**Kick-off: linear actuator stage module**

A builder of assembly and dispensing cells wants a covered single-axis linear stage. It carries a tool or a workpiece back and forth under a servo motor. The builder fits its own motor, coupling and 24 V switches, so we deliver a bare axis. Volume is 3,000 a year.

**Work**
- Usable stroke at least 280 mm, top speed 1.2 m/s.
- Payload 20 kg, accelerated at 15 m/s², its centre up to 100 mm above the mounting face. The axis is horizontal.
- Continuous thrust 360 N. A motor stall against an end stop must do no harm.
- Repeatability ±0.005 mm. Position error at most 0.03 mm over the stroke.
- Life 10,000 km at the continuous thrust.

**Fit**
- At most 610 mm long, 125 mm wide and 75 mm high without the motor, and at most 9 kg.
- Machine beds have M6 threads in two rows 46 mm apart, four to a row at 100 mm pitch. Some beds support only the first and last pairs, 300 mm apart. Sag there under the payload: at most 0.02 mm.
- Tool plates take four M6 screws on 100 x 46 mm.
- Motor: 60 mm frame, 400 W, 1.27 N m rated, 3.8 N m peak, shaft 30 mm long. Its flange has a 50 mm pilot and four M5 screws on a 70 mm circle. Other flanges will follow, and changing over must be cheap. Stock couplings take an 8 mm driven shaft.
- Switches must slide to any place along the stroke.

**Surroundings**
- Dry halls, 10 to 40 °C, light dust.
- Fitters lean on the stage: 200 N on its cover. Whatever trips the switches must survive a 100 N knock.
- Greasing must be possible without dismantling.

**Cost**
Factory cost €450 a stage, without motor. This includes writing off any special machine or tool over two years.

---

**What the 20 kg does to the axis**

I allow 1.5 kg for the carriage. Accelerating 21.5 kg at 15 m/s² takes 323 N. The payload's inertia acts 100 mm above the mounting face and the drive pushes far below it. With the face at 68 mm and the drive at 32 mm, the guide sees 300 N x 0.136 m = 41 N m of pitch. The worst thrust is a stall at the motor's peak torque.

**Screw or belt, and which lead**

A belt reaches the speed easily, but its stretch under 323 N works against ±0.005 mm. A linear motor is out, because the builder fits its own rotary motor. I choose a ball screw.

At 1.2 m/s a 16 mm lead turns at 4,500 rpm. On a 15.75 mm ball circle that gives 70,900 mm·rpm, just over the 70,000 I allow for recirculating balls. A 20 mm lead turns at 3,600 rpm and gives 56,700. The screw is 15 mm across with a 12.5 mm root. Over 455 mm between bearings it whirls at about 7,300 rpm ((π/2)(d/4)√(E/ρ)/L²), twice the working speed.

The price of the long lead is thrust. At 90% efficiency, 1.27 N m gives 1.27 x 2π x 0.9 / 0.02 = 359 N, and 3.8 N m gives 1,075 N. Acceleration draws briefly on the motor's peak torque. The screw also back-drives, so a later vertical version needs a braked motor.

**One rail and one block instead of a kit of guides**

The obvious layout is an aluminium base with two bought guides, four carriages, a ball nut and its housing. Each of those has to be aligned with the others. Instead, a steel U-rail is both base and guide, and one steel block inside it is both carriage and ball nut. This saves most of the alignment and several bought parts, which serves the cost aim.

The 300 mm span settles the rail's material. With a second moment of 7.2e4 mm⁴, 211 N at mid-span bends steel by FL³/48EI = 0.008 mm. Aluminium of the same section would bend 0.024 mm and miss the limit. Solid steel of the rail's 440 x 86 x 30.5 mm outline would weigh 9 kg alone, so the channel is deep: a 10 mm floor between 11.5 mm walls.

The length adds up from the carriage: 128 mm over the buffers, 5 mm for the bearing retainer and 307 mm of stroke make 440 mm. The bolt pattern then sits centrally, 70 mm from each end.

**Keeping play out of two ball circuits**

Each wall has one track for 6.35 mm balls. The tracks are gothic arches, so one row holds the block up, down and sideways. The 3.175 mm nut balls run in two starts, 90 of them loaded. At 1,075 N each carries about 18 N (1,075 / (90 x sin 45° x cos 22°)).

The balls are bought in gauges 0.001 mm apart and chosen for each circuit. They are larger than their room by about 0.003 mm in the guide and 0.0006 mm in the nut. That removes play with little drag.

Guide balls turn back through acetal end caps into drilled holes in the block. Nut balls leave the screw along their tangent through moulded deflectors. An outside return tube would need room beside the block that the channel does not have.

**Hard tracks without a thread grinder**

The life target needs hard tracks. A thread grinder written off over two years would weigh on every stage, so I avoid one. The screw is turned and chased from shaft that is already induction hardened. No quench follows to move its lead. The grooves are then lapped and the journals ground.

The block is 16MnCr5. Its nut is chased soft, case hardened and lapped. The rail is C45, sawn from drawn U-profile, milled, and induction hardened along the tracks. Rail and block tracks are ground and lapped. The last 15 mm at each rail end stays soft beside the end screws; no loaded ball gets there.

**Holding the screw on the nut's axis**

Two 4 mm dowels in each rail end locate the motor bracket and the tail plate. A face-to-face pair of 10 x 26 x 8 mm angular contact bearings in the bracket takes thrust both ways. Two collars and an M10 x 1 lock nut clamp the inner rings. The retainer clamps the outer rings, and its flange stands 0.4 mm off the bracket so that the screws' whole force reaches them.

At the tail a 608 bearing floats, with 1.5 mm behind it. A screw 20 K warmer than the rail grows about 0.1 mm.

The 8 mm shaft end sees 16T/πd³ = 38 MPa at 3.8 N m.

**A motor end that accepts the next motor**

The bracket must hold the bearings, surround the coupling and stay open for a key. Milled from solid it would start as 1.25 kg of aluminium, most of it swarf. At 3,000 a year a gravity die pays, so it is cast in A356 and only its working faces are machined.

A 10 mm adapter plate carries the motor flange. A different flange means a new plate and no change to the bracket. The plate also widens the gap between the shafts from 6 to 16 mm.

**Cover, saddle and switches**

An extruded saddle lies on the block. Its deck passes under the cover, and its wings rise outside to the tool plate at 68 mm. The cover is an aluminium extrusion resting on the two end housings. With 200 N at the middle of its 440 mm span it bends about 1.1 mm (FL³/48EI, I about 4,700 mm⁴). The skirts have 1.5 mm above the saddle, so 0.4 mm remains.

A slotted aluminium rail on one flank takes the switches anywhere along the stroke. A 1.5 mm steel flag under the saddle trips them. A 100 N knock gives 975 N mm / 5.25 mm³ = 186 MPa in S355.

Rubber seals wipe the channel's walls and the screw at each end of the carriage, and a lip along each flank wipes the wall tops. With the carriage at the tail, a grease gun reaches the nipple through a 10 mm hole in the tail plate.

There are no cables on the stage. Motor and switch leads belong to the cell.

**Putting it together**

1. Measure screw, nut and tracks, and choose the ball gauges.
2. Fill the nut round a sleeve and the guide circuits in a dummy rail. Fit caps and seals, then wind in the screw.
3. Press the dowels into the rail, slide block and screw into it, and put the first collar on the screw.
4. Fit the bracket with its bearings, then the second collar and the lock nut.
5. Fit the tail bearing, circlip and tail plate.
6. Add switch rail, saddle with flag, cover and adapter.

On site the cover comes off for the bed bolts. Their heads sit in 6.5 mm counterbores. Even on spring washers they pass 0.4 mm under the seals.

**Check against the brief**

- Stroke: met, 307 mm between stops, with 27 mm to spare.
- Speed: met for the screw as drawn, 56,700 mm·rpm of the 70,000 allowed, at 3,600 rpm. The 17 mm lead that the thrust needs takes 4,235 rpm and 66,700 mm·rpm, too close to call before its nut has run at that speed. Both speeds are above the motor's rated 3,000 rpm (400 W / 1.27 N m), so its torque there is to be tested. The full 360 N at 1.2 m/s would take 432 W before losses, so the builder must say how fast it needs that thrust.
- Payload and acceleration: I estimate the guide at 385 N m static pitch against 41 N m. To be tested.
- Thrust 360 N: missed with the 400 W motor. It gives 359 N before drag, and up to 0.15 N m of drag would take 42 N of that. The lead must drop to 17 mm: 1.12 x 2π x 0.9 / 0.017 = 373 N after drag. That takes 4,235 rpm at 1.2 m/s and pushes 1,264 N in a stall, which sets the buffers' length. With only 13 N to spare on a guessed drag and efficiency, both must be measured before the lead is fixed.
- Stall: to be tested at the 1,264 N of the 17 mm lead. Buffers 8.25 mm long should give about 5 mm at 1,075 N. That would leave only 0.25 mm between the retainer's screw heads and the seal, and at 1,264 N they would meet. The buffers are therefore 13 mm long. They should give 13 x (5 / 8.25) x (1,264 / 1,075) = 9.3 mm, which leaves 0.7 mm above the 3 mm heads.
- Repeatability: to be tested.
- Position error: to be tested. Each screw is measured, but a screw 10 K warmer than the rail adds 0.03 mm over 280 mm, which uses up the whole limit. Once the working warmth is measured, the lead must be chased short by the whole growth, as half of it would still be 0.032 mm at the 20 K allowed for at the tail. The cell must then run the stage warm before exact work, since a cold one can miss the limit; the builder has yet to agree to that.
- Life: with an estimated nut rating of 4,600 N, (4,600/360)³ million turns is about 42,000 km, or 35,000 km with the 17 mm lead. To be tested on lapped grooves, together with the guide and the thrust bearings, whose lives have still to be worked out.
- Size: met, 550 x 112 x 68 mm of 610 x 125 x 75 mm. Mass: met, under 8 kg of 9 kg.
- Sag: met, 0.008 mm of 0.02 mm.
- Bed: met, M6 bolts in two rows 46 mm apart, four to a row at 100 mm. Tool plate: met, four M6 on 100 x 46 mm. Motor flange and coupling: met, 50 mm pilot, four M5 on a 70 mm circle, 8 mm shaft end. Switch positions: met, 440 mm of slotted rail for 307 mm of stroke. Greasing: met, through the tail plate's hole.
- Cover load: at the middle of the cover the sum leaves 0.4 mm. Leaning on one edge also twists the cover, and it may touch the saddle. The twist must be worked out, and the cover made stiffer if it touches. To be tested.
- Knock: met by calculation, 186 MPa, or 214 MPa at the blade's tip, against the 355 MPa at which S355 yields.
- Surroundings: 10 to 40 °C is met, as NBR and acetal serve from -20 to 80 °C. How well the seals keep light dust off the tracks is to be tested.
- Cost: not costed. Before release it must be worked out against €450, with special tools spread over 6,000 stages. The combined block, the cast bracket, the extrusions and the chased grooves serve it.

Weak spots that stay open:
- The buffers are meant for a stall, not for a crash. 21.5 kg at 1.2 m/s carries 15 J, so the cell's switches must prevent one, which the builder must confirm. Stopping at 15 m/s² takes 48 mm, more than the spare stroke at each end, so the drive must slow down before the limits.
- Nothing retains the loaded guide balls, so the carriage comes off only onto a dummy rail.
- The guide tracks are ground in facets and rely on the lap for their arch. The first ones must be traced.
- The cover keeps falling dust off but does not seal the stage.

**The finger slot and the screw's lead are not settled**

Along each side a slot about 15 mm high stays open for the saddle, wide enough for a finger. The saddle sweeps it, so no fixed strip can close it: the cell must have a guard whose interlock stops the drive before a hand gets there.

A 17 mm lead also changes the nut. Its balls leave the screw 23.1 mm from the block's middle instead of 27.2 mm, short of the deflectors' notches, which begin at 24.5 mm. Notches, deflectors and ball counts must be worked out again with it.

The model that follows still has the 20 mm lead, uncorrected for warmth, and no guard is agreed with the builder. Lead, guard and cost hold up its release; the correction holds up only the series screws.

design.py (build123d, millimetres) builds the pieces and their assembly, and ends with product, the parts list, where each made piece names the folder of its shop programs. Its other words: bodies: what moves as one, the first standing still; joins: how the copies of a body hold; joints: a tree, each at 0 in the pose drawn; stops: copies that meet at the end of a range; couples: gears, screws, belts and cables; order: each copy with the way it comes from, and how far; show: about six seconds of the product at work; stands: false if it is held, hung or bolted down; mounted: what a wall, door or bench holds; carries: the load of its use; yearly: how many are made in a year; spec: the ratings, loads, sizes and flows of such a product; tools: tool points with their payload; tolerances: datums, sizes and fits that matter, by piece. Part 1 of 2:

FILE: design.py
"""Single-axis ball screw stage, size 86, with cover: a steel U-rail that is base and guide, and one block that is carriage and ball nut."""

import math
from functools import cache

from build123d import *


# x runs along the rail from its motor end, z up from its seat.
AXIS_Z = 32
CARRIAGE_AT = 166
CLEARANCE = {2.5: 2.9, 3: 3.4, 4: 4.5, 5: 5.5, 6: 6.6}
PITCH = {2.5: 0.45, 3: 0.5, 4: 0.7, 5: 0.8, 6: 1}
LEAD_IN, DRILL_POINT = 0.4, 0.18

# Rail
RAIL_L, RAIL_W, RAIL_H = 440, 86, 30.5
FLANK_Y, BAND_Z, SHOULDER_Z, SLOPE = 42.5, 13, 25.5, math.tan(math.radians(30))
CREST_Y = FLANK_Y - (RAIL_H - SHOULDER_Z) / SLOPE
CHANNEL_Y = 31
FLOOR_Z, FLOOR_R = 10, 8  # second moments 7.2e4 and 1.09e6 mm4
SEAT_W, SEAT_H, SEAT_END, RAIL_CHAMFER = 22, 0.6, 2, 1
BASE_ROWS, BASE_PITCH, BASE_FIRST = 46, 100, 70  # for M6 ISO 4762 bolts
BASE_CBORE_D, BASE_CBORE_Z = 11, 3.5  # 6.5 deep, to DIN 974: a head on a spring washer still passes under the seals
BASE_HOLES = [(x, s * BASE_ROWS / 2) for x in range(BASE_FIRST, RAIL_L, BASE_PITCH) for s in (-1, 1)]
END_Y, END_ZS, END_TAP = 37.5, (5.5, 24), 10  # M5; the lower heads reach past the housings' underside
END_HOLES = [(s * END_Y, z) for s in (-1, 1) for z in END_ZS]
SOFT_END = 15  # the tracks stay soft beside the end screws, where no ball runs under load
# Two dowels in each end put the bearing seats on the nut's axis: pressed into the rail, a slip fit in the housings
DOWEL_D, DOWEL_L, DOWEL_Y, DOWEL_Z, DOWEL_PRESS, DOWEL_PLAY = 4, 10, 28, 6.5, 0.02, 0.02
DOWEL_HOLES, DOWEL_DEPTH = [(-DOWEL_Y, DOWEL_Z), (DOWEL_Y, DOWEL_Z)], DOWEL_L / 2 + 1.5
FLANK_FIRST, FLANK_PITCH, FLANK_Z, FLANK_TAP = 20, 200, 19, 5.5
FLANK_HOLES = list(range(FLANK_FIRST, RAIL_L, FLANK_PITCH))

# Ball tracks are gothic arches: flank radius 0.54 x the ball, contact at 45 degrees.
CONFORMITY = 0.54
GUIDE_BALL, TRACK_Y, TRACK_Z = 6.35, 30.25, 24
ROOT_W, ROOT_DEPTH = 2, 0.6  # a relief for the wheel and for the tongues of the end caps
ENTRY_R, ENTRY_L = (3.5, 3.15), 4  # the block's tracks flare at their ends, wider than the turns, so that balls take up load on a ramp
TURN_R, GUIDE_RETURN_D, ROW_BALLS, ROW_PITCH, TURN_ANGLES = 5.5, 6.7, 12, 6.5, (54, 126)
TRACKS, TURN_Y = [(-TRACK_Y, TRACK_Z), (TRACK_Y, TRACK_Z)], TRACK_Y - TURN_R
GUIDE_RETURN_Y = TRACK_Y - 2 * TURN_R

# Ball screw, 15 x 20, right-handed
SCREW_D, LEAD = 15, 20
STARTS, NUT_BALL, BALL_CIRCLE_R = 2, 3.175, 7.875
GROOVE_FLARE = 80  # above the balls' contact the flanks run on straight, this far apart, and leave the lands blunt edges
# Each ball is so much larger than the room between opposite flanks: a light preload, which leaves no play
PRELOAD = {GUIDE_BALL: 0.003, NUT_BALL: 0.0006}
LEAD_ANGLE = math.atan(LEAD / (2 * math.pi * BALL_CIRCLE_R))
SHAFT_END_X, SHAFT_END_D, SHAFT_END_L = -51, 8, 18
JOURNAL_D, NUT_PITCH, NUT_THREAD_L, RELIEF_D, RELIEF_W = 10, 1, 9, 8.4, 2  # M10 x 1
TAIL_SHOULDER_D, TAIL_SHOULDER_L, TAIL_STUB = 12, 2, 3
SCREW_NOSE = 2.5  # a cone at the tail leads the grooves through the wipers and onto the balls
CENTRE_DEPTH = 2.2  # 60 degree centres for turning and grinding
CLIP_GROOVE_D, CLIP_D, CLIP_T = 6, 12, 0.7  # DIN 6799

# Bearings: bore, outside, width
THRUST_BEARING, TAIL_BEARING = (JOURNAL_D, 26, 8), (8, 22, 7)  # 7000 pair and 608
THRUST_X, TAIL_BEARING_X = -18, RAIL_L + 1
COLLAR_D, COLLAR_BORE, COLLAR_L = 15, 10.1, 7
NUT_D, NUT_FLATS, NUT_L = 20, 17, 7
NUT_TURN = 52
PAD_D, PAD_L, LOCK_SCREW_L = 2.4, 2, 3
THRUST_END = THRUST_X + 2 * THRUST_BEARING[2]
NUT_X = THRUST_X - COLLAR_L - NUT_L
THREAD_FROM, THREAD_TO = THRUST_END + COLLAR_L, TAIL_BEARING_X - TAIL_SHOULDER_L
CLIP_X = TAIL_BEARING_X + TAIL_BEARING[2]
RETAINER_W, RETAINER_H, RETAINER_T, RETAINER_R, SHAFT_HOLE_D = 44, 38, 5, 5, 17
RETAINER_SPIGOT = (21, 25.9)
RETAINER_GAP = 0.4  # the flange stands off the bracket, so that the screws' whole force goes into the outer rings
RETAINER_HOLES, RETAINER_TAP = [(y, AXIS_Z + z) for y in (-9, 9) for z in (-15, 15)], 8

# Motor bracket
BRACKET_L, HOUSING_W, HOUSING_Z, BRACKET_TOP, FRAME_Z = 87, 85, 1.5, 64, 50
DRAFT, EDGE_R = 1, 1
RECESS_X, RECESS_Y, RECESS_R = (-72.2, -13.2), 25.5, 3
WINDOW_X, WINDOW_W, WINDOW_R = (-72, -22), 60, 3
TROUGH_Z, TROUGH_R, TROUGH_FILLET = 21, 23, 1.5
FLANGE_T, HEAD_SEAT_R, HEAD_SEAT_Z = 12, 5, 30
LEDGE_X, LEDGE_Z = -13, 60
REBATE_W, REBATE_R = 84, 5  # both housings are milled to this width under the cover's skirts, which clear them by 0.6 a side
LABEL_X, LABEL_SIZE, LABEL_DEPTH = -42, (32, 42), 0.6
EJECTOR_XS, EJECTOR_YS, EJECTOR_D, EJECTOR_DEPTH = (-80, -6), (-36, 0, 36), 8, 0.2
PILOT_D, PILOT_DEPTH, COUPLING_BORE, KEY_HOLE_D = 50, 3.5, 45, 5  # 60 mm servo flange: pilot 50, 4 x M5 on PCD 70
MOTOR_PCD, ADAPTER_PCD, ADAPTER_ANGLE, FACE_TAP = 70, 60, 30, 8.5
MOTOR_HOLES = [(MOTOR_PCD / 2 * math.cos(a), AXIS_Z + MOTOR_PCD / 2 * math.sin(a)) for a in map(math.radians, range(45, 360, 90))]
ADAPTER_HOLES = [(s * ADAPTER_PCD / 2 * math.cos(a), AXIS_Z + ADAPTER_PCD / 2 * math.sin(a)) for s in (-1, 1) for a in map(math.radians, (-ADAPTER_ANGLE, ADAPTER_ANGLE))]
ADAPTER_W, ADAPTER_T, ADAPTER_CBORE_D, ADAPTER_CBORE = 62, 10, 7.5, 4.5
SPIGOT_D, SPIGOT_L, ADAPTER_BORE, ADAPTER_PILOT = PILOT_D - 0.02, 3, 46, 7.5  # the adapter's spigot sits in the bracket's H7 pilot, as a motor's would

# Tail plate
TAIL_T, TAIL_NOTCH_W, TAIL_NOTCH_DEPTH, TAIL_HOLE_D = 13, 9.5, 5, 18
TAIL_SEAT_DEPTH = 9.5  # the bearing floats 1.5 mm short of its floor
GUN_HOLE_D = 10  # with the carriage at the tail, a grease gun reaches the nipple through the plate

# Cover and switch rail
COVER_FROM, COVER_W, COVER_T, SKIRT_Z, SKIRT_T = -12, 88, 2, 46, 1.4
REBATE_Z = SKIRT_Z - 0.5
CROWN_Z, CROWN_Y, CROWN_FOOT_Y, CROWN_T = 66, 24, 30, 1.8
FLUTE_YS, FLUTE_W, FLUTE_DEPTH = (12, 13.5, 15, 16.5, 18), 0.8, 0.4
COVER_XS, COVER_Y, COVER_TAP = (-FLANGE_T / 2, RAIL_L + TAIL_T / 2), 37.5, 7.5
SWITCH_H, SWITCH_W, SWITCH_T, SWITCH_SLOT, SWITCH_PITCH = 9.5, 7, 1.2, 5, 100

# Block
BLOCK_L, BLOCK_W, BLOCK_TOP = 75, 60, 46
BLOCK_Z, WAIST_Y, WAIST_Z, BLOCK_CHAMFER = 12.5, 29.5, 30.5, 5
VALLEY_W, VALLEY_DEPTH, CROSS_W, CROSS_Y, CROSS_DEPTH, CROSS_R = 24, 1, 20, 10, 2, 3
TABLE_PITCH, TABLE_TAP, CROSS_TAP = 46, 12, 4  # 4 x M6 on 46 x 46, 2 x M3
TABLE_HOLES = [(x * TABLE_PITCH / 2, y * TABLE_PITCH / 2) for x in (-1, 1) for y in (-1, 1)]
NUT_BORE, NUT_RETURN_R, NUT_RETURN_D, NUT_TURN_R = 16.5, 12.5, 3.5, 3
NOTCH_U, NOTCH_W, NOTCH_L, NOTCH_DEPTH, DEFLECTOR_PLAY, DEFLECTOR_BORE = 7.2, 5, 11.5, 13, 0.1, 15.6
KEY_D, KEY_T, KEY_PLAY = 6.5, 1.5, 0.05  # the deflector's round head lies in a counterbore wider than its notch, and keeps it off the screw
DEFLECTOR_NIP, MOUTH = 0.04, 0.3  # it stands proud, so that the end cap clamps it; lead-in of notches and return holes
FINGER_W, FINGER_R, FINGER_V = 1.4, 6.75, (3.5, 6.2)
HELIX_BALLS, RETURN_BALLS, DEFLECTOR_BALLS, BALL_MARGIN = 45, 15, (1.75, 5, 8.4, 11.8), 1.75  # in each circuit
# The balls leave the helix along its tangent, LIFT_ANGLE before the return hole, after a turn and a half from the middle.
LIFT_ANGLE = math.degrees(math.acos(BALL_CIRCLE_R / NUT_RETURN_R))
LIFT_X = (540 - LIFT_ANGLE) / 360 * LEAD
LIFT_V = math.sqrt(NUT_RETURN_R**2 - BALL_CIRCLE_R**2)
NOTCH_X = BLOCK_L / 2 - NOTCH_DEPTH
DEFLECTOR_W, DEFLECTOR_L = NOTCH_W - 2 * DEFLECTOR_PLAY, NOTCH_DEPTH + DEFLECTOR_NIP
DEFLECTOR_GATE = (NOTCH_X + DEFLECTOR_L, NOTCH_U, NOTCH_W)

# End caps and seals
CAP_T, CAP_TOP = 11, 44
CAP_BORE, CAP_HOLE_D, CAP_WALL, CAP_RIB, CAP_DRAFT = 15.7, 4.3, 2, 1.6, 0.7
CAP_SCREW_Y, CAP_SCREW_Z, CAP_TAP = 24, 35, 7  # the screws clamp acetal: 0.4 N m, with thread locker
CAP_SCREWS = [(-CAP_SCREW_Y, CAP_SCREW_Z), (CAP_SCREW_Y, CAP_SCREW_Z)]
PEG_Y, PEG_Z, PEG_D, PEG_L, PEG_HOLE_D = 21, 16, 2.95, 2, 3
SCOOP_R, SCOOP_FROM, SPOOL_R, SPOOL_H, SPOOL_PLAY = 2.9, 4.5, 3.5, 9, 0.1
GATE_ROOM_W, GATE_ROOM_DEPTH = 2.4, 0.6  # reliefs in the cap clear the gate marks of deflectors and return guides
TONGUE_W, TONGUE_REACH, TONGUE_FROM = 1.6, 3.55, 2  # the scoop's tongue runs in the rail's relief, and takes the balls off along their tangent
PORT_Y, PORT_Z, NIPPLE_THREAD = 17, 39, 10
# Grease runs unvented from the port to a fork under the screw, and from there by three ducts of one length to the two guide circuits and the nut
DUCT_W, DUCT_DEPTH, FORK, BRANCH_Y = 1.6, 0.8, (0, 16), 11
DUCTS = [[(PORT_Y, PORT_Z), (19.5, 36.5), (19.5, 32), FORK], [FORK, (-BRANCH_Y, 25), (0, AXIS_Z)], *[[FORK, (s * BRANCH_Y, FORK[1]), (s * GUIDE_RETURN_Y, TRACK_Z)] for s in (-1, 1)]]
SEAL_T, SEAL_W, SEAL_Z, HEAD_HOLE_D = 2.5, 61, 11.5, 8
EAR_Y, EAR_Z, EAR_H = 34.5, 32.6, 3.4  # the end seals' ears close the ends of the top seals
WIPER_PRESS, SCREW_PRESS, LIP_PRESS = 0.2, 0.1, 0.5  # the lips are drawn free, into what they press on
WIPER_T, WIPER_TIP, WIPER_ROOT, SEAL_GAP, CONE_R = 0.9, 0.3, 1.3, 1.5, (8.7, 5.5)
PLATE_T, PLATE_INSET, PLATE_BORE = 1.5, 1, 19
BUFFER_Y, BUFFER_Z, BUFFER_D, BUFFER_L = 17, 22, 8, 13  # in a stall the seal must stay clear of the retainer's screw heads
BUFFER_RIB_Y = 14.5  # a rib of the cap under each buffer takes its thrust to the block, past the balls' turn
STRIP_T, STRIP_H, STRIP_R = 0.8, 8, 0.8
LIP_TOP, LIP_Y = 34.2, 35.5
CAP_END = BLOCK_L / 2 + CAP_T
LIP_L = 2 * (CAP_END - STRIP_T - STRIP_R)
BUFFER_END = CAP_END + SEAL_T + BUFFER_L
TRAVEL = (RETAINER_T + BUFFER_END - CARRIAGE_AT, RAIL_L - BUFFER_END - CARRIAGE_AT)

# Saddle and flag
SADDLE_W, WING_Y, WING_TOP, SADDLE_Z = 112, 45, 68, 31.5
DECK_Z, DECK_Y, GUTTER_Y, GUTTER_Z, ARCH_Y, ARCH_FLARE = 58, 39, 41.5, 44.5, 32, 5
SADDLE_CBORE_D, SADDLE_CBORE = 11, 6.5
REGISTER_W, REGISTER_H = BLOCK_W + 0.05, 3  # two shoulders locate the saddle on the block's ground flanks
WING_PITCH = 100  # 4 x M6 on 100 x 46
WING_HOLES = [(x * TABLE_PITCH / 2, y * WING_PITCH / 2) for x in (-1, 1) for y in (-1, 1)]
FLAG_T, FLAG_R, FLAG_W, FLAG_Y, FLAG_Z = 1.5, 1.5, 14, 55.5, 19.5
FLAG_PITCH, FLAG_HOLE_Y, FLAG_FOOT_L, FLAG_TAP = 20, 48.5, 28, 6.5

# Standard screws: head diameter, head height, key
SOCKET_HEADS = {3: (5.5, 3, 2.5), 4: (7, 4, 3), 5: (8.5, 5, 4), 6: (10, 6, 5)}
BUTTON_HEADS = {2.5: (4.7, 1.4, 1.5), 3: (5.7, 1.65, 2), 4: (7.6, 2.2, 2.5)}

ON_AXIS = Pos(0, 0, AXIS_Z)
ENDS = [Rot(0, 0, 0), Rot(0, 0, 180)]
NOTCHES = [ON_AXIS * Rot(0, end, 0) * Rot(start - LIFT_ANGLE, 0, 0) for end in (0, 180) for start in (0, 180)]


def mirrored(half):
    """A closed outline from its +y half."""
    return half + [(-y, z) for y, z in reversed(half)]


def facing(x, way, spots):
    """Places at (y, z) on the face at x, which looks along way (1 or -1)."""
    return [Plane((x, y, z), x_dir=(0, 1, 0), z_dir=(way, 0, 0)).location for y, z in spots]


def turned(outline):
    """A solid of revolution about z from (radius, z) corners."""
    return Solid.revolve(Face(Wire.make_polygon([(r, 0, z) for r, z in outline])), 360, Axis.Z)


def rim(d, mouth):
    return [(d / 2 + mouth, 0), (d / 2, -mouth)] if mouth else [(d / 2, 0)]


def hole(d, depth, mouth=0.0, point=False):
    """The room of a hole that goes down from z = 0, with a chamfered mouth and a drill's point if asked."""
    return turned([(0, 0), *rim(d, mouth), (d / 2, -depth), (0, -depth - (DRILL_POINT * d if point else 0))])


def countersink(d, mouth):
    """The room of a 90 degree chamfer on a hole that is there."""
    return turned([(0, 0), (d / 2 + mouth, 0), (0, -d / 2 - mouth)])


def drilled_depth(d, depth):
    return depth + 2 * PITCH[d]


def tapped(d, depth, mouth=0.0):
    """The room of a blind tapped hole: the thread, and two pitches of its tap drill below."""
    core, floor = d - PITCH[d], drilled_depth(d, depth)
    return turned([(0, 0), *rim(d, mouth), (d / 2, -depth), (core / 2, -depth), (core / 2, -floor), (0, -floor - DRILL_POINT * core)])


def arch_offset(ball):
    """How far the centre of each flank lies from the ball's, in both directions."""
    return ((CONFORMITY - 0.5) * ball + PRELOAD[ball] / 2) / math.sqrt(2)


def gothic_arch(ball, stretch=1.0):
    """The section of a ball's way between two gothic arches; stretch widens it for a slanting cut."""
    r, e = CONFORMITY * ball, arch_offset(ball)
    with BuildSketch(mode=Mode.PRIVATE) as arch:
        Rectangle(2 * ball, 2 * ball)
        for x, y in ((e, e), (-e, e), (-e, -e), (e, -e)):
            with Locations((x * stretch, y)):
                Circle(r, mode=Mode.INTERSECT) if stretch == 1 else Ellipse(r * stretch, r, mode=Mode.INTERSECT)
    return arch.sketch


def track_section():
    """The way of a row of guide balls, with the relief at the root of each track."""
    with BuildSketch(mode=Mode.PRIVATE) as track:
        add(gothic_arch(GUIDE_BALL))
        Rectangle(GUIDE_BALL + 2 * ROOT_DEPTH, ROOT_W)
    return track.sketch


def groove_stretch(side):
    """How much wider the helical groove is along the axis than across itself, in the screw (-1) or the nut (1)."""
    contact_r = BALL_CIRCLE_R + side * NUT_BALL / 2 / math.sqrt(2)
    return math.sqrt(1 + (LEAD / (2 * math.pi)) ** 2 / (contact_r * BALL_CIRCLE_R))


def groove_point(side, angle, beyond=0.0):
    """(depth, half width) of the groove's arch from the ball's centre, at an angle from its root."""
    r, e = CONFORMITY * NUT_BALL + beyond, arch_offset(NUT_BALL)
    return r * math.cos(angle) - e, (r * math.sin(angle) - e) * groove_stretch(side)


def flare_angle(side):
    """Where the arch runs into the straight flank."""
    return math.atan(groove_stretch(side) / math.tan(math.radians(GROOVE_FLARE / 2)))


def groove_turn(side):
    """One turn of the ball groove about x, starting on +y."""
    depth, half = groove_point(side, flare_angle(side))
    mouth = half + depth * math.tan(math.radians(GROOVE_FLARE / 2))
    with BuildSketch(mode=Mode.PRIVATE) as groove:
        add(gothic_arch(NUT_BALL, groove_stretch(side)))
        with Locations((0, side * depth)):
            Rectangle(2 * NUT_BALL, 2 * NUT_BALL, align=(Align.CENTER, Align.MAX if side > 0 else Align.MIN), mode=Mode.SUBTRACT)
        Polygon(*mirrored([(half, side * depth), (mouth, 0)][::-side]), align=None)
    section = Pos(0, BALL_CIRCLE_R) * groove.sketch
    helix = Edge.make_helix(LEAD, LEAD, BALL_CIRCLE_R, normal=(1, 0, 0)).rotate(Axis.X, -90)
    return Solid.sweep(section.face(), Wire([helix]), is_frenet=True)


def groove_places(start, end):
    step = LEAD // STARTS
    return [(x, 0, 0) for x in range(int(start - LEAD - NUT_BALL) // step * step, int(end + NUT_BALL) + 1, step)]


def make_rail():
    track = track_section()
    half = [(RAIL_W / 2 - RAIL_CHAMFER, SEAT_H), (RAIL_W / 2, SEAT_H + RAIL_CHAMFER), (RAIL_W / 2, BAND_Z), (FLANK_Y, BAND_Z), (FLANK_Y, SHOULDER_Z), (CREST_Y, RAIL_H)]
    with BuildPart() as rail:
        with BuildSketch(Plane.YZ):
            Polygon(*mirrored(half), align=None)
            with Locations((0, FLOOR_Z)):
                RectangleRounded(2 * CHANNEL_Y, 2 * RAIL_H, FLOOR_R, align=(Align.CENTER, Align.MIN), mode=Mode.SUBTRACT)
            with Locations(TRACKS):
                add(track, mode=Mode.SUBTRACT)
        extrude(amount=RAIL_L)
        with BuildSketch():  # seating strips
            with Locations((RAIL_L / 2, -BASE_ROWS / 2), (RAIL_L / 2, BASE_ROWS / 2)):
                Rectangle(RAIL_L - 2 * SEAT_END, SEAT_W)
        extrude(amount=SEAT_H)
        with Locations([(x, y, FLOOR_Z + FLOOR_R) for x, y in BASE_HOLES]):
            CounterBoreHole(CLEARANCE[6] / 2, BASE_CBORE_D / 2, FLOOR_Z + FLOOR_R - BASE_CBORE_Z)
        with Locations(facing(0, -1, END_HOLES) + facing(RAIL_L, 1, END_HOLES)):
            add(tapped(5, END_TAP), mode=Mode.SUBTRACT)
        with Locations(facing(0, -1, DOWEL_HOLES) + facing(RAIL_L, 1, DOWEL_HOLES)):
            add(hole(DOWEL_D - DOWEL_PRESS, DOWEL_DEPTH, LEAD_IN, point=True), mode=Mode.SUBTRACT)
        with Locations(facing(0, -1, TRACKS) + facing(RAIL_L, 1, TRACKS)):
            add(countersink(GUIDE_BALL, LEAD_IN), mode=Mode.SUBTRACT)
        with Locations([Pos(x, s * FLANK_Y, FLANK_Z) * Rot(-90 * s, 0, 0) for x in FLANK_HOLES for s in (-1, 1)]):
            add(tapped(2.5, FLANK_TAP), mode=Mode.SUBTRACT)
    return rail.part


def lean(height):
    return height * math.tan(math.radians(DRAFT))


def bracket_section():
    """The casting is widest at its parting, the underside of the top frame."""
    return mirrored([(HOUSING_W / 2 - lean(FRAME_Z - HOUSING_Z), HOUSING_Z), (HOUSING_W / 2, FRAME_Z), (HOUSING_W / 2 - lean(BRACKET_TOP - FRAME_Z), BRACKET_TOP)])


def bracket_window():
    """The room for the coupling: the top window, and the round trough under it."""
    with BuildPart(mode=Mode.PRIVATE) as window:
        with BuildSketch(Plane.XY.offset(BRACKET_TOP)):
            with Locations((sum(WINDOW_X) / 2, 0)):
                RectangleRounded(WINDOW_X[1] - WINDOW_X[0], WINDOW_W, WINDOW_R)
        extrude(amount=HOUSING_Z - BRACKET_TOP, taper=DRAFT)
        with BuildSketch(Plane.YZ):
            with Locations((0, TROUGH_Z)):
                Rectangle(HOUSING_W, BRACKET_TOP, align=(Align.CENTER, Align.MIN))
            with Locations((0, AXIS_Z)):
                Circle(TROUGH_R)
        extrude(amount=-BRACKET_L, mode=Mode.INTERSECT)
        fillet([e for e in window.edges() if e.center().Z < TROUGH_Z - 1 and e.bounding_box().size.Y > 1], TROUGH_FILLET)
    return window.part


def bracket_recess():
    """The open flank under the top frame, on +y."""
    spread = lean(FRAME_Z)
    with BuildPart(mode=Mode.PRIVATE) as recess:
        with BuildSketch():
            with Locations((sum(RECESS_X) / 2, RECESS_Y - spread)):
                RectangleRounded(RECESS_X[1] - RECESS_X[0] + 2 * spread, HOUSING_W / 2, RECESS_R + spread, align=(Align.CENTER, Align.MIN))
        extrude(amount=FRAME_Z, taper=DRAFT)
        fillet(recess.faces().sort_by(Axis.Z)[-1].edges(), RECESS_R - 0.5)
    return recess.part


def bracket_casting(stock=0.0):
    """The bracket as cast; stock is added on its two end faces."""
    window, recess = bracket_window(), bracket_recess()
    with BuildPart(mode=Mode.PRIVATE) as casting:
        with BuildSketch(Plane.YZ.offset(stock)) as section:
            Polygon(*bracket_section(), align=None)
            fillet(section.vertices().group_by(Axis.Y)[-1], EDGE_R)
        extrude(amount=-BRACKET_L - 2 * stock)
        add(window, mode=Mode.SUBTRACT)
        add([recess, recess.mirror(Plane.XZ)], mode=Mode.SUBTRACT)
        with BuildSketch(Plane.XY.offset(HOUSING_Z)):
            with Locations((LABEL_X, 0)):
                RectangleRounded(*LABEL_SIZE, RECESS_R)
        extrude(amount=LABEL_DEPTH, taper=20, mode=Mode.SUBTRACT)
        with Locations([(x, y, HOUSING_Z) for x in EJECTOR_XS for y in EJECTOR_YS]):
            Cylinder(EJECTOR_D / 2, 2 * EJECTOR_DEPTH, mode=Mode.SUBTRACT)
    return casting.part


def make_motor_bracket():
    casting = bracket_casting()
    with BuildPart() as bracket:
        add(casting)
        with BuildSketch(Plane.XY.offset(HEAD_SEAT_Z)):  # flat seats for the heads of the rail screws
            with Locations([(-FLANGE_T - HEAD_SEAT_R, s * (END_Y + HEAD_SEAT_R)) for s in (-1, 1)]):
                SlotCenterToCenter(4 * HEAD_SEAT_R, 2 * HEAD_SEAT_R, rotation=90)
        extrude(amount=-HEAD_SEAT_Z, mode=Mode.SUBTRACT)
        with BuildSketch(Plane.XY.offset(LEDGE_Z)):  # the ledge for the cover
            Rectangle(-2 * LEDGE_X, RAIL_W)
        extrude(amount=BRACKET_TOP - LEDGE_Z, mode=Mode.SUBTRACT)
        with BuildSketch(Plane.XY.offset(REBATE_Z)):  # rebates for its skirts
            with Locations([(0, s * (REBATE_W / 2 + REBATE_R)) for s in (-1, 1)]):
                SlotCenterToCenter(-2 * LEDGE_X, 2 * REBATE_R)
        extrude(amount=BRACKET_TOP - REBATE_Z, mode=Mode.SUBTRACT)
        with Locations(facing(-BRACKET_L, -1, [(0, AXIS_Z)])):
            add(hole(PILOT_D, PILOT_DEPTH, LEAD_IN), mode=Mode.SUBTRACT)
            add(hole(COUPLING_BORE, BRACKET_L / 4), mode=Mode.SUBTRACT)
        with Locations(facing(-BRACKET_L, -1, MOTOR_HOLES)):
            add(tapped(5, FACE_TAP), mode=Mode.SUBTRACT)
        with Locations(facing(-BRACKET_L, -1, ADAPTER_HOLES)):
            add(tapped(4, FACE_TAP), mode=Mode.SUBTRACT)
        with Locations(facing(-BRACKET_L, -1, END_HOLES)):  # a key reaches the rail screws through these
            add(hole(KEY_HOLE_D, BRACKET_L / 4), mode=Mode.SUBTRACT)
        with Locations(facing(0, 1, [(0, AXIS_Z)])):
            add(hole(THRUST_BEARING[1], -THRUST_X, LEAD_IN), mode=Mode.SUBTRACT)
            add(hole(SHAFT_HOLE_D, BRACKET_L / 2), mode=Mode.SUBTRACT)
        with Locations(facing(0, 1, END_HOLES)):
            add(hole(CLEARANCE[5], BRACKET_L / 4), mode=Mode.SUBTRACT)
        with Locations(facing(0, 1, DOWEL_HOLES)):
            add(hole(DOWEL_D + DOWEL_PLAY, DOWEL_DEPTH, LEAD_IN, point=True), mode=Mode.SUBTRACT)
        with Locations(facing(0, 1, RETAINER_HOLES)):
            add(tapped(3, RETAINER_TAP), mode=Mode.SUBTRACT)
        with Locations([(COVER_XS[0], s * COVER_Y, LEDGE_Z) for s in (-1, 1)]):
            add(tapped(4, COVER_TAP), mode=Mode.SUBTRACT)
    return bracket.part


def make_adapter_plate():
    """x = 0 is the face that lies on the bracket."""
    with BuildPart() as adapter:
        with BuildSketch(Plane.YZ):
            with Locations((0, AXIS_Z)):
                Rectangle(ADAPTER_W, ADAPTER_W)
        extrude(amount=-ADAPTER_T)
        with BuildSketch(Plane.YZ):
            with Locations((0, AXIS_Z)):
                Circle(SPIGOT_D / 2)
        extrude(amount=SPIGOT_L)
        chamfer(adapter.faces().sort_by(Axis.X)[-1].edges(), LEAD_IN)
        with Locations(facing(-ADAPTER_T, -1, [(0, AXIS_Z)])):
            add(hole(PILOT_D, ADAPTER_PILOT, LEAD_IN), mode=Mode.SUBTRACT)
            Hole(ADAPTER_BORE / 2)
        with Locations(facing(-ADAPTER_T, -1, MOTOR_HOLES)):
            Hole(5 / 2)  # M5
        with Locations(facing(-ADAPTER_T, -1, ADAPTER_HOLES)):
            CounterBoreHole(CLEARANCE[4] / 2, ADAPTER_CBORE_D / 2, ADAPTER_CBORE)
    return adapter.part


def make_tail_plate():
    """x = 0 is the face that lies on the rail."""
    with BuildPart() as plate:
        with BuildSketch(Plane.YZ):
            Polygon(*mirrored([(HOUSING_W / 2, HOUSING_Z), (HOUSING_W / 2, LEDGE_Z)]), align=None)
            with Locations([(s * (REBATE_W / 2 + REBATE_R), LEDGE_Z) for s in (-1, 1)]):  # rebates for the cover's skirts
                SlotCenterToCenter(2 * (LEDGE_Z - REBATE_Z), 2 * REBATE_R, rotation=90, mode=Mode.SUBTRACT)
        extrude(amount=TAIL_T)
        with BuildSketch(Plane.YZ.offset(TAIL_T)):  # open notches for the screw heads
            for s in (-1, 1):
                with Locations((s * (END_Y + TAIL_NOTCH_W), END_ZS[1])):
                    SlotCenterToCenter(2 * TAIL_NOTCH_W, TAIL_NOTCH_W)
                with Locations((s * (END_Y + TAIL_NOTCH_W), END_ZS[0] - TAIL_NOTCH_W)):
                    RectangleRounded(3 * TAIL_NOTCH_W, 3 * TAIL_NOTCH_W, TAIL_NOTCH_W / 2)
        extrude(amount=-TAIL_NOTCH_DEPTH, mode=Mode.SUBTRACT)
        with Locations(facing(0, -1, [(0, AXIS_Z)])):
            add(hole(TAIL_BEARING[1], TAIL_SEAT_DEPTH, LEAD_IN), mode=Mode.SUBTRACT)
            Hole(TAIL_HOLE_D / 2)
        with Locations(facing(0, -1, END_HOLES)):
            Hole(CLEARANCE[5] / 2)
        with Locations(facing(0, -1, DOWEL_HOLES)):
            add(hole(DOWEL_D + DOWEL_PLAY, DOWEL_DEPTH, LEAD_IN, point=True), mode=Mode.SUBTRACT)
        with Locations(facing(0, -1, [(PORT_Y, PORT_Z)])):
            Hole(GUN_HOLE_D / 2)
        with Locations([(TAIL_T / 2, s * COVER_Y, LEDGE_Z) for s in (-1, 1)]):
            add(tapped(4, COVER_TAP), mode=Mode.SUBTRACT)
    return plate.part


def cover_section():
    edge, top = COVER_W / 2, LEDGE_Z + COVER_T
    flutes = [p for y in reversed(FLUTE_YS) for p in ((y + FLUTE_W / 2, CROWN_Z), (y, CROWN_Z - FLUTE_DEPTH), (y - FLUTE_W / 2, CROWN_Z))]
    half = [(CROWN_Y - COVER_T / 3, CROWN_Z - CROWN_T), (CROWN_FOOT_Y - COVER_T / 4, LEDGE_Z), (edge - SKIRT_T, LEDGE_Z), (edge - SKIRT_T, SKIRT_Z),
            (edge, SKIRT_Z), (edge, top), (CROWN_FOOT_Y, top), (CROWN_Y, CROWN_Z), *flutes]
    with BuildSketch(mode=Mode.PRIVATE) as section:
        Polygon(*mirrored(half), align=None)
        corners = section.vertices()
        fillet([v for v in corners if abs(abs(v.X) - edge) < 0.01 and v.Y > LEDGE_Z], COVER_T / 2)
        fillet([v for v in section.vertices() if CROWN_Y - 1 < abs(v.X) < CROWN_FOOT_Y + 1], COVER_T)
    return section.sketch


def make_cover():
    section = cover_section()
    with BuildPart() as cover:
        with BuildSketch(Plane.YZ.offset(COVER_FROM)):
            add(section)
        extrude(amount=RAIL_L + TAIL_T - COVER_FROM)
        with Locations([(x, s * COVER_Y, CROWN_Z) for x in COVER_XS for s in (-1, 1)]):
            Hole(CLEARANCE[4] / 2)
    return cover.part


def switch_section():
    """A C-channel for the nut plates of the user's limit and home switches; its back is at y = 0."""
    half = [(0, SWITCH_H / 2), (-SWITCH_W, SWITCH_H / 2), (-SWITCH_W, SWITCH_SLOT / 2), (SWITCH_T - SWITCH_W, SWITCH_SLOT / 2),
            (SWITCH_T - SWITCH_W, SWITCH_H / 2 - SWITCH_T), (-SWITCH_T, SWITCH_H / 2 - SWITCH_T)]
    return half + [(y, -z) for y, z in reversed(half)]


def make_switch_rail():
    with BuildPart() as rail:
        with BuildSketch(Plane.YZ):
            Polygon(*switch_section(), align=None)
        extrude(amount=RAIL_L, dir=(1, 0, 0))
        with Locations([Pos(x, 0, 0) * Rot(90, 0, 0) for x in range(FLANK_FIRST, RAIL_L, SWITCH_PITCH)]):
            Hole(CLEARANCE[2.5] / 2)
    return rail.part


def screw_outline():
    """(x, radius) from the coupling end to the tail."""
    c, step = LEAD_IN, SHAFT_END_X + SHAFT_END_L
    relief, tail_r, end = step + NUT_THREAD_L, TAIL_BEARING[0] / 2, CLIP_X + TAIL_STUB
    return [(SHAFT_END_X, SHAFT_END_D / 2 - c), (SHAFT_END_X + c, SHAFT_END_D / 2), (step, SHAFT_END_D / 2),
            (step, RELIEF_D / 2), (step + (JOURNAL_D - RELIEF_D) / 2, JOURNAL_D / 2), (relief, JOURNAL_D / 2), (relief, RELIEF_D / 2), (relief + RELIEF_W, RELIEF_D / 2),
            (relief + RELIEF_W, JOURNAL_D / 2 - c), (relief + RELIEF_W + c, JOURNAL_D / 2), (THREAD_FROM, JOURNAL_D / 2), (THREAD_FROM, SCREW_D / 2 - c),
            (THREAD_FROM + c, SCREW_D / 2), (THREAD_TO - SCREW_NOSE, SCREW_D / 2), (THREAD_TO, TAIL_SHOULDER_D / 2), (TAIL_BEARING_X, TAIL_SHOULDER_D / 2), (TAIL_BEARING_X, tail_r),
            (CLIP_X, tail_r), (CLIP_X, CLIP_GROOVE_D / 2), (CLIP_X + CLIP_T + 0.05, CLIP_GROOVE_D / 2), (CLIP_X + CLIP_T + 0.05, tail_r), (end - c, tail_r), (end, tail_r - c)]


def make_ball_screw():
    """About the x axis; a groove crosses +y at every 10 mm."""
    outline, groove = screw_outline(), groove_turn(-1)
    first, last, centre_r = outline[0][0], outline[-1][0], CENTRE_DEPTH * math.tan(math.radians(30))
    with BuildPart() as screw:
        with BuildSketch():
            Polygon((first + CENTRE_DEPTH, 0), (first, centre_r), *outline, (last, centre_r), (last - CENTRE_DEPTH, 0), align=None)
        revolve(axis=Axis.X)
        with Locations(groove_places(THREAD_FROM, THREAD_TO)):
            add(groove, mode=Mode.SUBTRACT)
    return screw.part


def make_collar():
    with BuildPart() as collar:
        Cylinder(COLLAR_D / 2, COLLAR_L, align=(Align.CENTER, Align.CENTER, Align.MIN))
        Hole(COLLAR_BORE / 2)
        chamfer(collar.edges().filter_by(GeomType.CIRCLE), LEAD_IN)
    return collar.part


def make_lock_nut():
    with BuildPart() as nut:
        Cylinder(NUT_D / 2, NUT_L, align=(Align.CENTER, Align.CENTER, Align.MIN))
        Hole(JOURNAL_D / 2)  # M10 x 1
        chamfer(nut.edges().filter_by(GeomType.CIRCLE).group_by(SortBy.RADIUS)[-1], LEAD_IN)
        Box(NUT_FLATS, NUT_FLATS, 2 * NUT_L, rotation=(0, 0, 45), mode=Mode.INTERSECT)
        with Locations(Pos(NUT_D / 2, 0, NUT_L / 2) * Rot(0, 90, 0)):
            add(hole(3, NUT_D / 2), mode=Mode.SUBTRACT)  # M3 for the set screw
    return nut.part


def make_lock_pad():
    """Brass, so that the set screw spares the thread."""
    with BuildPart() as pad:
        Cylinder(PAD_D / 2, PAD_L, align=(Align.CENTER, Align.CENTER, Align.MIN))
    return pad.part


def make_bearing_retainer():
    """x = 0 is the bracket's face; the spigot clamps the outer rings."""
    with BuildPart() as retainer:
        with BuildSketch(Plane.YZ.offset(RETAINER_GAP)):
            with Locations((0, AXIS_Z)):
                RectangleRounded(RETAINER_W, RETAINER_H, RETAINER_R)
        extrude(amount=RETAINER_T - RETAINER_GAP)
        with BuildSketch(Plane.YZ.offset(THRUST_END)):
            with Locations((0, AXIS_Z)):
                Circle(RETAINER_SPIGOT[1] / 2)
        extrude(amount=RETAINER_GAP - THRUST_END)
        chamfer(retainer.faces().sort_by(Axis.X)[0].edges(), LEAD_IN)
        with Locations(facing(THRUST_END, -1, [(0, AXIS_Z)])):
            add(hole(RETAINER_SPIGOT[0], -THRUST_END / 2), mode=Mode.SUBTRACT)
            Hole(SHAFT_HOLE_D / 2)
        with Locations(facing(RETAINER_T, 1, RETAINER_HOLES)):
            Hole(CLEARANCE[3] / 2)
    return retainer.part


def block_section(top, inset=0.0):
    """The outline that block, end caps and seal plates share."""
    waist, bottom, step = WAIST_Y - inset, BLOCK_Z + inset, BLOCK_W / 2 - WAIST_Y
    return mirrored([(waist - BLOCK_CHAMFER, bottom), (waist, bottom + BLOCK_CHAMFER), (waist, WAIST_Z), (waist + step, WAIST_Z), (waist + step, top - inset)])


def make_block():
    """Carriage and ball nut in one; x = 0 is its middle."""
    track, groove = track_section(), groove_turn(1)
    with BuildPart() as block:
        with BuildSketch(Plane.YZ) as section:
            Polygon(*block_section(BLOCK_TOP), align=None)
            chamfer(section.vertices().group_by(Axis.Y)[-1], LEAD_IN)
            with Locations((0, BLOCK_TOP)):
                Rectangle(VALLEY_W, 2 * VALLEY_DEPTH, mode=Mode.SUBTRACT)
            with Locations(TRACKS):
                add(track, mode=Mode.SUBTRACT)
            with Locations((-GUIDE_RETURN_Y, TRACK_Z), (GUIDE_RETURN_Y, TRACK_Z)):
                Circle(GUIDE_RETURN_D / 2, mode=Mode.SUBTRACT)
            with Locations((0, AXIS_Z)):
                Circle(NUT_BORE / 2, mode=Mode.SUBTRACT)
            with Locations((-NUT_RETURN_R, AXIS_Z), (NUT_RETURN_R, AXIS_Z)):
                Circle(NUT_RETURN_D / 2, mode=Mode.SUBTRACT)
        extrude(amount=BLOCK_L / 2, both=True)
        with Locations([(x, 0, AXIS_Z) for x, _, _ in groove_places(-BLOCK_L / 2, BLOCK_L / 2)]):
            add(groove, mode=Mode.SUBTRACT)
        for notch in NOTCHES:
            with BuildSketch(Plane(notch * Plane.YZ.offset(NOTCH_X).location)):
                with Locations((NOTCH_U, NOTCH_L / 2)):
                    SlotCenterToCenter(NOTCH_L, NOTCH_W, rotation=90)
            extrude(amount=NOTCH_DEPTH, mode=Mode.SUBTRACT)
            with BuildSketch(Plane(notch * Plane.YZ.offset(BLOCK_L / 2).location)):
                with Locations((NOTCH_U, NOTCH_L / 2)):
                    SlotCenterToCenter(NOTCH_L, NOTCH_W + 2 * MOUTH, rotation=90)
            extrude(amount=-MOUTH, taper=45, mode=Mode.SUBTRACT)
            with Locations(notch * facing(BLOCK_L / 2, 1, [(NOTCH_U, NOTCH_L)])[0]):
                add(hole(KEY_D, KEY_T + DEFLECTOR_PLAY, MOUTH), mode=Mode.SUBTRACT)
        with BuildSketch(Plane.XY.offset(BLOCK_TOP)):  # cross recesses between the pads
            with Locations((0, -BLOCK_W / 2), (0, BLOCK_W / 2)):
                RectangleRounded(CROSS_W, BLOCK_W - 2 * CROSS_Y, CROSS_R)
        extrude(amount=-CROSS_DEPTH, mode=Mode.SUBTRACT)
        with Locations([(x, y, BLOCK_TOP) for x, y in TABLE_HOLES]):
            add(tapped(6, TABLE_TAP, LEAD_IN), mode=Mode.SUBTRACT)
        with Locations([(0, s * TABLE_PITCH / 2, BLOCK_TOP - CROSS_DEPTH) for s in (-1, 1)]):
            add(tapped(3, CROSS_TAP), mode=Mode.SUBTRACT)
        for way in (-1, 1):
            with Locations(facing(way * BLOCK_L / 2, way, CAP_SCREWS)):
                add(tapped(4, CAP_TAP), mode=Mode.SUBTRACT)
            with Locations(facing(way * BLOCK_L / 2, way, [(-PEG_Y, PEG_Z), (PEG_Y, PEG_Z)])):
                add(hole(PEG_HOLE_D, PEG_L + 1, MOUTH, point=True), mode=Mode.SUBTRACT)
            with Locations(facing(way * BLOCK_L / 2, way, TRACKS)):
                add(turned([(0, 0), (ENTRY_R[0], 0), (ENTRY_R[1], -ENTRY_L), (0, -ENTRY_L)]), mode=Mode.SUBTRACT)
            with Locations(facing(way * BLOCK_L / 2, way, [(-GUIDE_RETURN_Y, TRACK_Z), (GUIDE_RETURN_Y, TRACK_Z)])):
                add(countersink(GUIDE_RETURN_D, MOUTH), mode=Mode.SUBTRACT)
            with Locations(facing(way * BLOCK_L / 2, way, [(0, AXIS_Z)])):
                add(countersink(NUT_BORE, LEAD_IN), mode=Mode.SUBTRACT)
    return block.part


def deflector_path(before=0.0):
    """The way of the nut balls' centres: off the helix along its tangent, over a bend, and down to the return hole."""
    sin, cos = math.sin(LEAD_ANGLE), math.cos(LEAD_ANGLE)
    run = LIFT_V - NUT_TURN_R * (1 + sin)
    rise = LIFT_X + run * sin / cos
    centre = rise - NUT_TURN_R * cos
    at = lambda x, v: Vector(x, BALL_CIRCLE_R, v)
    return Wire([Edge.make_line(at(LIFT_X - before * sin, -before * cos), at(rise, run)),
                 Edge.make_three_point_arc(at(rise, run), at(centre + NUT_TURN_R, LIFT_V - NUT_TURN_R), at(centre, LIFT_V)),
                 Edge.make_line(at(centre, LIFT_V), at(NOTCH_X - before, LIFT_V))])


def deflector_blank():
    """What fills the notch, its head, and the finger that reaches into the screw's groove and picks the balls up."""
    groove_x = lambda v: LIFT_X + math.asin(v / (FINGER_R + DEFLECTOR_BORE / 2) * 2) * LEAD / (2 * math.pi)
    with BuildPart(mode=Mode.PRIVATE) as blank:
        with BuildSketch(Plane.XZ.offset(DEFLECTOR_W / 2 - NOTCH_U)):
            Polygon(*[(groove_x(v) + s * FINGER_W / 2, v) for v, s in zip(FINGER_V + FINGER_V[::-1], (1, 1, -1, -1))], align=None)
        extrude(amount=BALL_CIRCLE_R - NOTCH_U + DEFLECTOR_W / 2, dir=(0, 1, 0))
        Cylinder(FINGER_R, BLOCK_L, rotation=(0, 90, 0), mode=Mode.SUBTRACT)
        with BuildSketch(Plane.YZ.offset(NOTCH_X)):
            with Locations((NOTCH_U, NOTCH_L / 2)):
                SlotCenterToCenter(NOTCH_L, DEFLECTOR_W, rotation=90)
            Rectangle(2 * SCREW_D, 2 * SCREW_D, align=(Align.CENTER, Align.MIN), mode=Mode.INTERSECT)
            Circle(DEFLECTOR_BORE / 2, mode=Mode.SUBTRACT)
        extrude(amount=DEFLECTOR_L)
        with BuildSketch(Plane.YZ.offset(NOTCH_X + DEFLECTOR_L)):
            with Locations((NOTCH_U, NOTCH_L)):
                Circle(KEY_D / 2 - KEY_PLAY)
        extrude(amount=-KEY_T)
    return blank.part


def make_deflector():
    """In the nut's coordinates: x along the screw, y the radius at which the balls leave it. The notch's wall closes the open channel."""
    blank, path = deflector_blank(), deflector_path(NUT_RETURN_D)
    with BuildPart() as deflector:
        add(blank)
        with BuildSketch(Plane(path @ 0, x_dir=(0, 1, 0), z_dir=path % 0)):
            Circle(NUT_RETURN_D / 2)
            Rectangle(NUT_RETURN_D, NUT_RETURN_D, align=(Align.MIN, Align.CENTER))
        sweep(path=path, mode=Mode.SUBTRACT)
        with BuildSketch(Plane.XZ.offset(-NOTCH_U - DEFLECTOR_W / 2)):  # cores out the heel that the end cap presses on
            with Locations((BLOCK_L / 2 - KEY_T - NUT_RETURN_D / 2, NOTCH_L - NOTCH_W / 2)):
                RectangleRounded(NUT_TURN_R, NOTCH_W + 1, 1)
        extrude(amount=NUT_TURN_R, mode=Mode.SUBTRACT)
    return deflector.part


def cap_blank():
    """The end cap's outer shape, with the two scoops and their tongues that run in the rail's tracks."""
    with BuildPart(mode=Mode.PRIVATE) as blank:
        with BuildSketch(Plane.YZ.offset(CAP_T)):
            Polygon(*block_section(CAP_TOP), align=None)
        extrude(amount=-CAP_T, taper=CAP_DRAFT)
        with BuildSketch(Plane.YZ.offset(CAP_T)):
            with Locations(TRACKS):
                Circle(SCOOP_R)
        extrude(amount=SCOOP_FROM - CAP_T, taper=CAP_DRAFT)
        with BuildSketch(Plane.YZ.offset(CAP_T)):
            with Locations(TRACKS):
                Rectangle(2 * TONGUE_REACH, TONGUE_W)
        extrude(amount=TONGUE_FROM - CAP_T, taper=CAP_DRAFT)
    return blank.part


def cap_pin(d):
    """The room of a core pin through the end cap, d across at the block."""
    return turned([(0, 0), (d / 2 + CAP_T * math.tan(math.radians(CAP_DRAFT)), 0), (d / 2, -CAP_T), (0, -CAP_T)])


def cap_hollow():
    """What is cored out from the outer face, under the seal plate: all but the rim, the bosses, their ribs and the housings of the turns."""
    depth, turn_r, turn_h = CAP_T - CAP_WALL, TURN_R + GUIDE_RETURN_D / 2 + CAP_RIB, GUIDE_RETURN_D / 2 + CAP_RIB
    with BuildPart(mode=Mode.PRIVATE) as hollow:
        with BuildSketch(Plane.YZ.offset(CAP_T)) as inside:
            Polygon(*plate_outline(CAP_WALL), align=None)
            fillet(inside.vertices(), CAP_WALL / 2)
        extrude(amount=-depth, taper=CAP_DRAFT)
        with BuildSketch(Plane.YZ.offset(CAP_WALL)):
            with Locations((0, AXIS_Z)):
                Circle(CAP_BORE / 2 + CAP_WALL)
            with Locations([(s * (CAP_SCREW_Y + CAP_WALL), CAP_SCREW_Z) for s in (-1, 1)]):
                SlotCenterToCenter(2 * CAP_WALL, CAP_HOLE_D + 2 * CAP_RIB)
            with Locations((PORT_Y, PORT_Z + CAP_WALL)):
                SlotCenterToCenter(2 * CAP_WALL, 4 + 2 * CAP_RIB, rotation=90)
        extrude(amount=depth, taper=CAP_DRAFT, mode=Mode.SUBTRACT)
        with BuildSketch(Plane.YZ.offset(CAP_WALL)):
            with Locations([(y, AXIS_Z) for y in (-BUFFER_RIB_Y, 0, BUFFER_RIB_Y)]):
                Rectangle(CAP_RIB, CAP_TOP)
            SlotCenterPoint(((PORT_Y + CAP_SCREW_Y) / 2, (PORT_Z + CAP_SCREW_Z) / 2), CAP_SCREWS[1], 2 * CAP_RIB)
        extrude(amount=depth, taper=CAP_DRAFT, mode=Mode.SUBTRACT)
        with Locations((0, -TURN_Y, TRACK_Z), (0, TURN_Y, TRACK_Z)):
            half = [(0, SPOOL_H / 2 + CAP_RIB), (turn_r - 3, turn_h - 0.5), (turn_r, turn_h - 3)]
            add(turned(half + [(r, -z) for r, z in reversed(half)]), mode=Mode.SUBTRACT)
    return hollow.part

def make_end_cap():
    """x = 0 is the face that lies on the block."""
    blank, hollow, gate = cap_blank(), cap_hollow(), (NOTCHES[0] * Pos(DEFLECTOR_GATE)).position
    with BuildPart() as cap:
        add(blank)
        add(hollow, mode=Mode.SUBTRACT)
        with Locations((0, -TURN_Y, TRACK_Z), (0, TURN_Y, TRACK_Z)):  # the outer half of each turn, and the seat of its return guide
            Torus(TURN_R, GUIDE_RETURN_D / 2, mode=Mode.SUBTRACT)
            Cylinder(TURN_R, GUIDE_RETURN_D, mode=Mode.SUBTRACT)
            Cylinder(SPOOL_R + SPOOL_PLAY, SPOOL_H + 2 * SPOOL_PLAY, mode=Mode.SUBTRACT)
            Cylinder(GATE_ROOM_W / 2, SPOOL_H + 2 * (SPOOL_PLAY + GATE_ROOM_DEPTH), mode=Mode.SUBTRACT)
        with BuildSketch(Plane.YZ):  # relief over the gates of both deflectors
            SlotCenterPoint((0, AXIS_Z), (gate.Y, gate.Z), GATE_ROOM_W)
        extrude(amount=GATE_ROOM_DEPTH, mode=Mode.SUBTRACT)
        with Locations(facing(CAP_T, 1, [(0, AXIS_Z)])):
            add(cap_pin(CAP_BORE), mode=Mode.SUBTRACT)
        with Locations(facing(CAP_T, 1, CAP_SCREWS)):
            add(cap_pin(CAP_HOLE_D), mode=Mode.SUBTRACT)
        with Locations(facing(CAP_T, 1, [(PORT_Y, PORT_Z)])):
            Hole(4 / 2)  # M4 for the grease nipple or its plug
        with BuildSketch(Plane.YZ.offset(CAP_T)):  # beds for the ears of the top seal strips
            with Locations([(s * (CAP_SCREW_Y + STRIP_H), CAP_SCREW_Z) for s in (-1, 1)]):
                SlotCenterToCenter(2 * STRIP_H, STRIP_H + 0.3)
        extrude(amount=-STRIP_T, mode=Mode.SUBTRACT)
        with Locations([Pos(CAP_T - STRIP_T, s * BLOCK_W / 2, CAP_SCREW_Z) * Rot(0, 0, 45) for s in (-1, 1)]):
            Box(1.5 * STRIP_R, 1.5 * STRIP_R, STRIP_H + 0.3, mode=Mode.SUBTRACT)
        with BuildSketch(Plane.YZ):  # grease ducts, closed by the block's face
            for a, b in [leg for duct in DUCTS for leg in zip(duct, duct[1:])]:
                SlotCenterPoint(tuple((p + q) / 2 for p, q in zip(a, b)), b, DUCT_W)
        extrude(amount=DUCT_DEPTH, mode=Mode.SUBTRACT)
        with BuildSketch(Plane.YZ):
            with Locations((-PEG_Y, PEG_Z), (PEG_Y, PEG_Z)):
                Circle(PEG_D / 2)
        extrude(amount=-PEG_L, taper=2 * CAP_DRAFT)
    return cap.part


def make_return_guide():
    """Half a spool: the inside of a turn. Its flat lies on the block."""
    with BuildPart() as guide:
        Cylinder(SPOOL_R, SPOOL_H)
        Torus(TURN_R, GUIDE_RETURN_D / 2, mode=Mode.SUBTRACT)
        split(bisect_by=Plane.YZ)
    return guide.part


def make_seal_plate():
    with BuildPart() as plate:
        with BuildSketch(Plane.YZ) as outline:
            Polygon(*plate_outline(), align=None)
            fillet(outline.vertices(), PLATE_T)
        extrude(amount=PLATE_T)
        for d, spots in plate_holes():
            with Locations(facing(PLATE_T, 1, spots)):
                Hole(d / 2)
    return plate.part


def plate_outline(inset=PLATE_INSET):
    side, bottom = WAIST_Y - inset, BLOCK_Z + inset
    return mirrored([(side - BLOCK_CHAMFER, bottom), (side, bottom + BLOCK_CHAMFER), (side, CAP_TOP - inset)])


def plate_holes():
    return [(PLATE_BORE, [(0, AXIS_Z)]), (CLEARANCE[4], [*CAP_SCREWS, (PORT_Y, PORT_Z)])]


def seal_outline(past):
    """The rail's walls and tracks, passed by so much, from over the base bolts up to the ears."""
    with BuildSketch(mode=Mode.PRIVATE) as outline:
        Polygon(*mirrored([(CHANNEL_Y + past, SEAL_Z + WIPER_PRESS - past), (CHANNEL_Y + past, EAR_Z)]), align=None)
        fillet(outline.vertices().group_by(Axis.Y)[0], FLOOR_R + past)
        with Locations(TRACKS):
            Circle(GUIDE_BALL / 2 + past)
    return outline.sketch


def wiper_face(*stations):
    """The room inside a face of the rail's lip, from (x, how far it passes the rail)."""
    return Solid.make_loft([(Plane.YZ.offset(x) * seal_outline(past)).face().outer_wire() for x, past in stations], ruled=True)


def screw_cone():
    """The room behind the screw's lip, which leans outward from the seal's back."""
    return ON_AXIS * ALONG * turned([(0, 0), (CONE_R[0], 0), (CONE_R[1], SEAL_T - WIPER_T), (0, SEAL_T - WIPER_T)])


def screw_way():
    """The opening of the screw's lip. Square to its axis, the screw is a circle with a flat at each groove, which turns with the lead."""
    with BuildSketch(Plane.YZ, mode=Mode.PRIVATE) as opening:
        with Locations((0, AXIS_Z)):
            Circle(SCREW_D / 2 - SCREW_PRESS)
            Rectangle(2 * (BALL_CIRCLE_R - SCREW_PRESS) - NUT_BALL, SCREW_D, rotation=CAP_END / LEAD * 360, mode=Mode.INTERSECT)
    return Solid.extrude_linear_with_rotation(opening.sketch.face(), (0, 0, AXIS_Z), (SEAL_T, 0, 0), SEAL_T / LEAD * 360)


def make_end_seal():
    """Rubber moulded onto its steel plate, with two buffers. One lip leans outward on the rail's walls and tracks, another on the screw; all heads bear on the plate."""
    body, cone, opening = seal_outline(-SEAL_GAP), screw_cone(), screw_way()
    outer = wiper_face((0, -SEAL_GAP), (SEAL_T - WIPER_TIP, WIPER_PRESS), (SEAL_T, WIPER_PRESS))
    inner = wiper_face((WIPER_ROOT, -SEAL_GAP), (SEAL_T, WIPER_PRESS - WIPER_T))
    with BuildPart() as seal:
        add(outer)
        add(inner, mode=Mode.SUBTRACT)
        with BuildSketch(Plane.YZ):
            add(body)
            with Locations((0, EAR_Z)):
                SlotOverall(2 * EAR_Y, EAR_H)
            with Locations((0, CAP_TOP)):
                RectangleRounded(SEAL_W, CAP_TOP - EAR_Z + EAR_H / 2, SEAL_T / 2, align=(Align.CENTER, Align.MAX))
        extrude(amount=SEAL_T)
        with BuildSketch(Plane.YZ.offset(SEAL_T)):
            with Locations((-BUFFER_Y, BUFFER_Z), (BUFFER_Y, BUFFER_Z)):
                Circle(BUFFER_D / 2)
        extrude(amount=BUFFER_L)
        fillet(seal.edges().filter_by(GeomType.CIRCLE).filter_by(lambda e: abs(e.radius - BUFFER_D / 2) < 0.01), BUFFER_D / 8)
        with Locations(facing(SEAL_T, 1, [(0, AXIS_Z)])):
            add(turned([(CONE_R[1], 0), (CONE_R[0], WIPER_T - SEAL_T), (CONE_R[0], 0)]), mode=Mode.SUBTRACT)
        add([cone, opening], mode=Mode.SUBTRACT)
        with BuildSketch(Plane.YZ) as bed:
            Polygon(*plate_outline(), align=None)
            fillet(bed.vertices(), PLATE_T)
            with Locations((0, AXIS_Z)):
                Circle(PLATE_BORE / 2, mode=Mode.SUBTRACT)
        extrude(amount=PLATE_T, mode=Mode.SUBTRACT)
        with BuildSketch(Plane.YZ):
            with Locations(*CAP_SCREWS, (PORT_Y, PORT_Z)):
                Circle(HEAD_HOLE_D / 2)
            SlotCenterPoint(((PORT_Y + CAP_SCREW_Y) / 2, (PORT_Z + CAP_SCREW_Z) / 2), CAP_SCREWS[1], HEAD_HOLE_D / 2)
        extrude(amount=SEAL_T, mode=Mode.SUBTRACT)
    return seal.part


def make_top_seal_strip():
    """Lies along the block's +y flank; its ears go under the end seals."""
    outer = BLOCK_W / 2 + STRIP_T
    with BuildPart() as strip:
        with BuildSketch(Plane.XY.offset(CAP_SCREW_Z)):
            RectangleRounded(2 * CAP_END, 2 * outer, STRIP_R + STRIP_T)
            RectangleRounded(2 * (CAP_END - STRIP_T), BLOCK_W, STRIP_R, mode=Mode.SUBTRACT)
        extrude(amount=STRIP_H / 2, both=True)
        with BuildSketch(Plane.YZ):
            with Locations((CAP_SCREW_Y + STRIP_H, CAP_SCREW_Z)):
                SlotCenterToCenter(2 * STRIP_H, STRIP_H)
            with Locations((CAP_SCREW_Y, CAP_SCREW_Z)):
                Circle(CLEARANCE[4] / 2, mode=Mode.SUBTRACT)
        extrude(amount=BLOCK_L, both=True, mode=Mode.INTERSECT)
    return strip.part


def rail_top(y):
    return RAIL_H - (y - CREST_Y) * SLOPE


def lip_section():
    """Bonded to the strip; its edge wipes the sloping top of the rail's wall."""
    y, low, edge = BLOCK_W / 2 + STRIP_T, CAP_SCREW_Z - STRIP_H / 2 + 0.2, rail_top(LIP_Y) - LIP_PRESS
    return [(y, low), (CREST_Y - 0.2, low), (LIP_Y, edge), (LIP_Y + 0.7, edge + 0.6), (CREST_Y + 0.5, low + 1.1), (y + 1.6, low + 1.7), (y + 1.2, LIP_TOP), (y, LIP_TOP)]


def make_top_seal_lip():
    with BuildPart() as lip:
        with BuildSketch(Plane.YZ):
            Polygon(*lip_section(), align=None)
        extrude(amount=LIP_L / 2, both=True)
    return lip.part


def saddle_section(stock=0.0):
    """The deck passes under the cover and the gutters under its skirts; stock is added on the seat, its shoulders and the wing tops."""
    y, z = REGISTER_W / 2 - stock, BLOCK_TOP - REGISTER_H
    return mirrored([(y, BLOCK_TOP - stock), (y, z + LEAD_IN + stock), (y + LEAD_IN + stock, z), (ARCH_Y, z),
                     (ARCH_Y, SADDLE_Z + ARCH_FLARE), (ARCH_Y + ARCH_FLARE, SADDLE_Z), (SADDLE_W / 2, SADDLE_Z), (SADDLE_W / 2, WING_TOP + stock),
                     (WING_Y, WING_TOP + stock), (WING_Y, GUTTER_Z), (GUTTER_Y, GUTTER_Z), (DECK_Y, DECK_Z)])
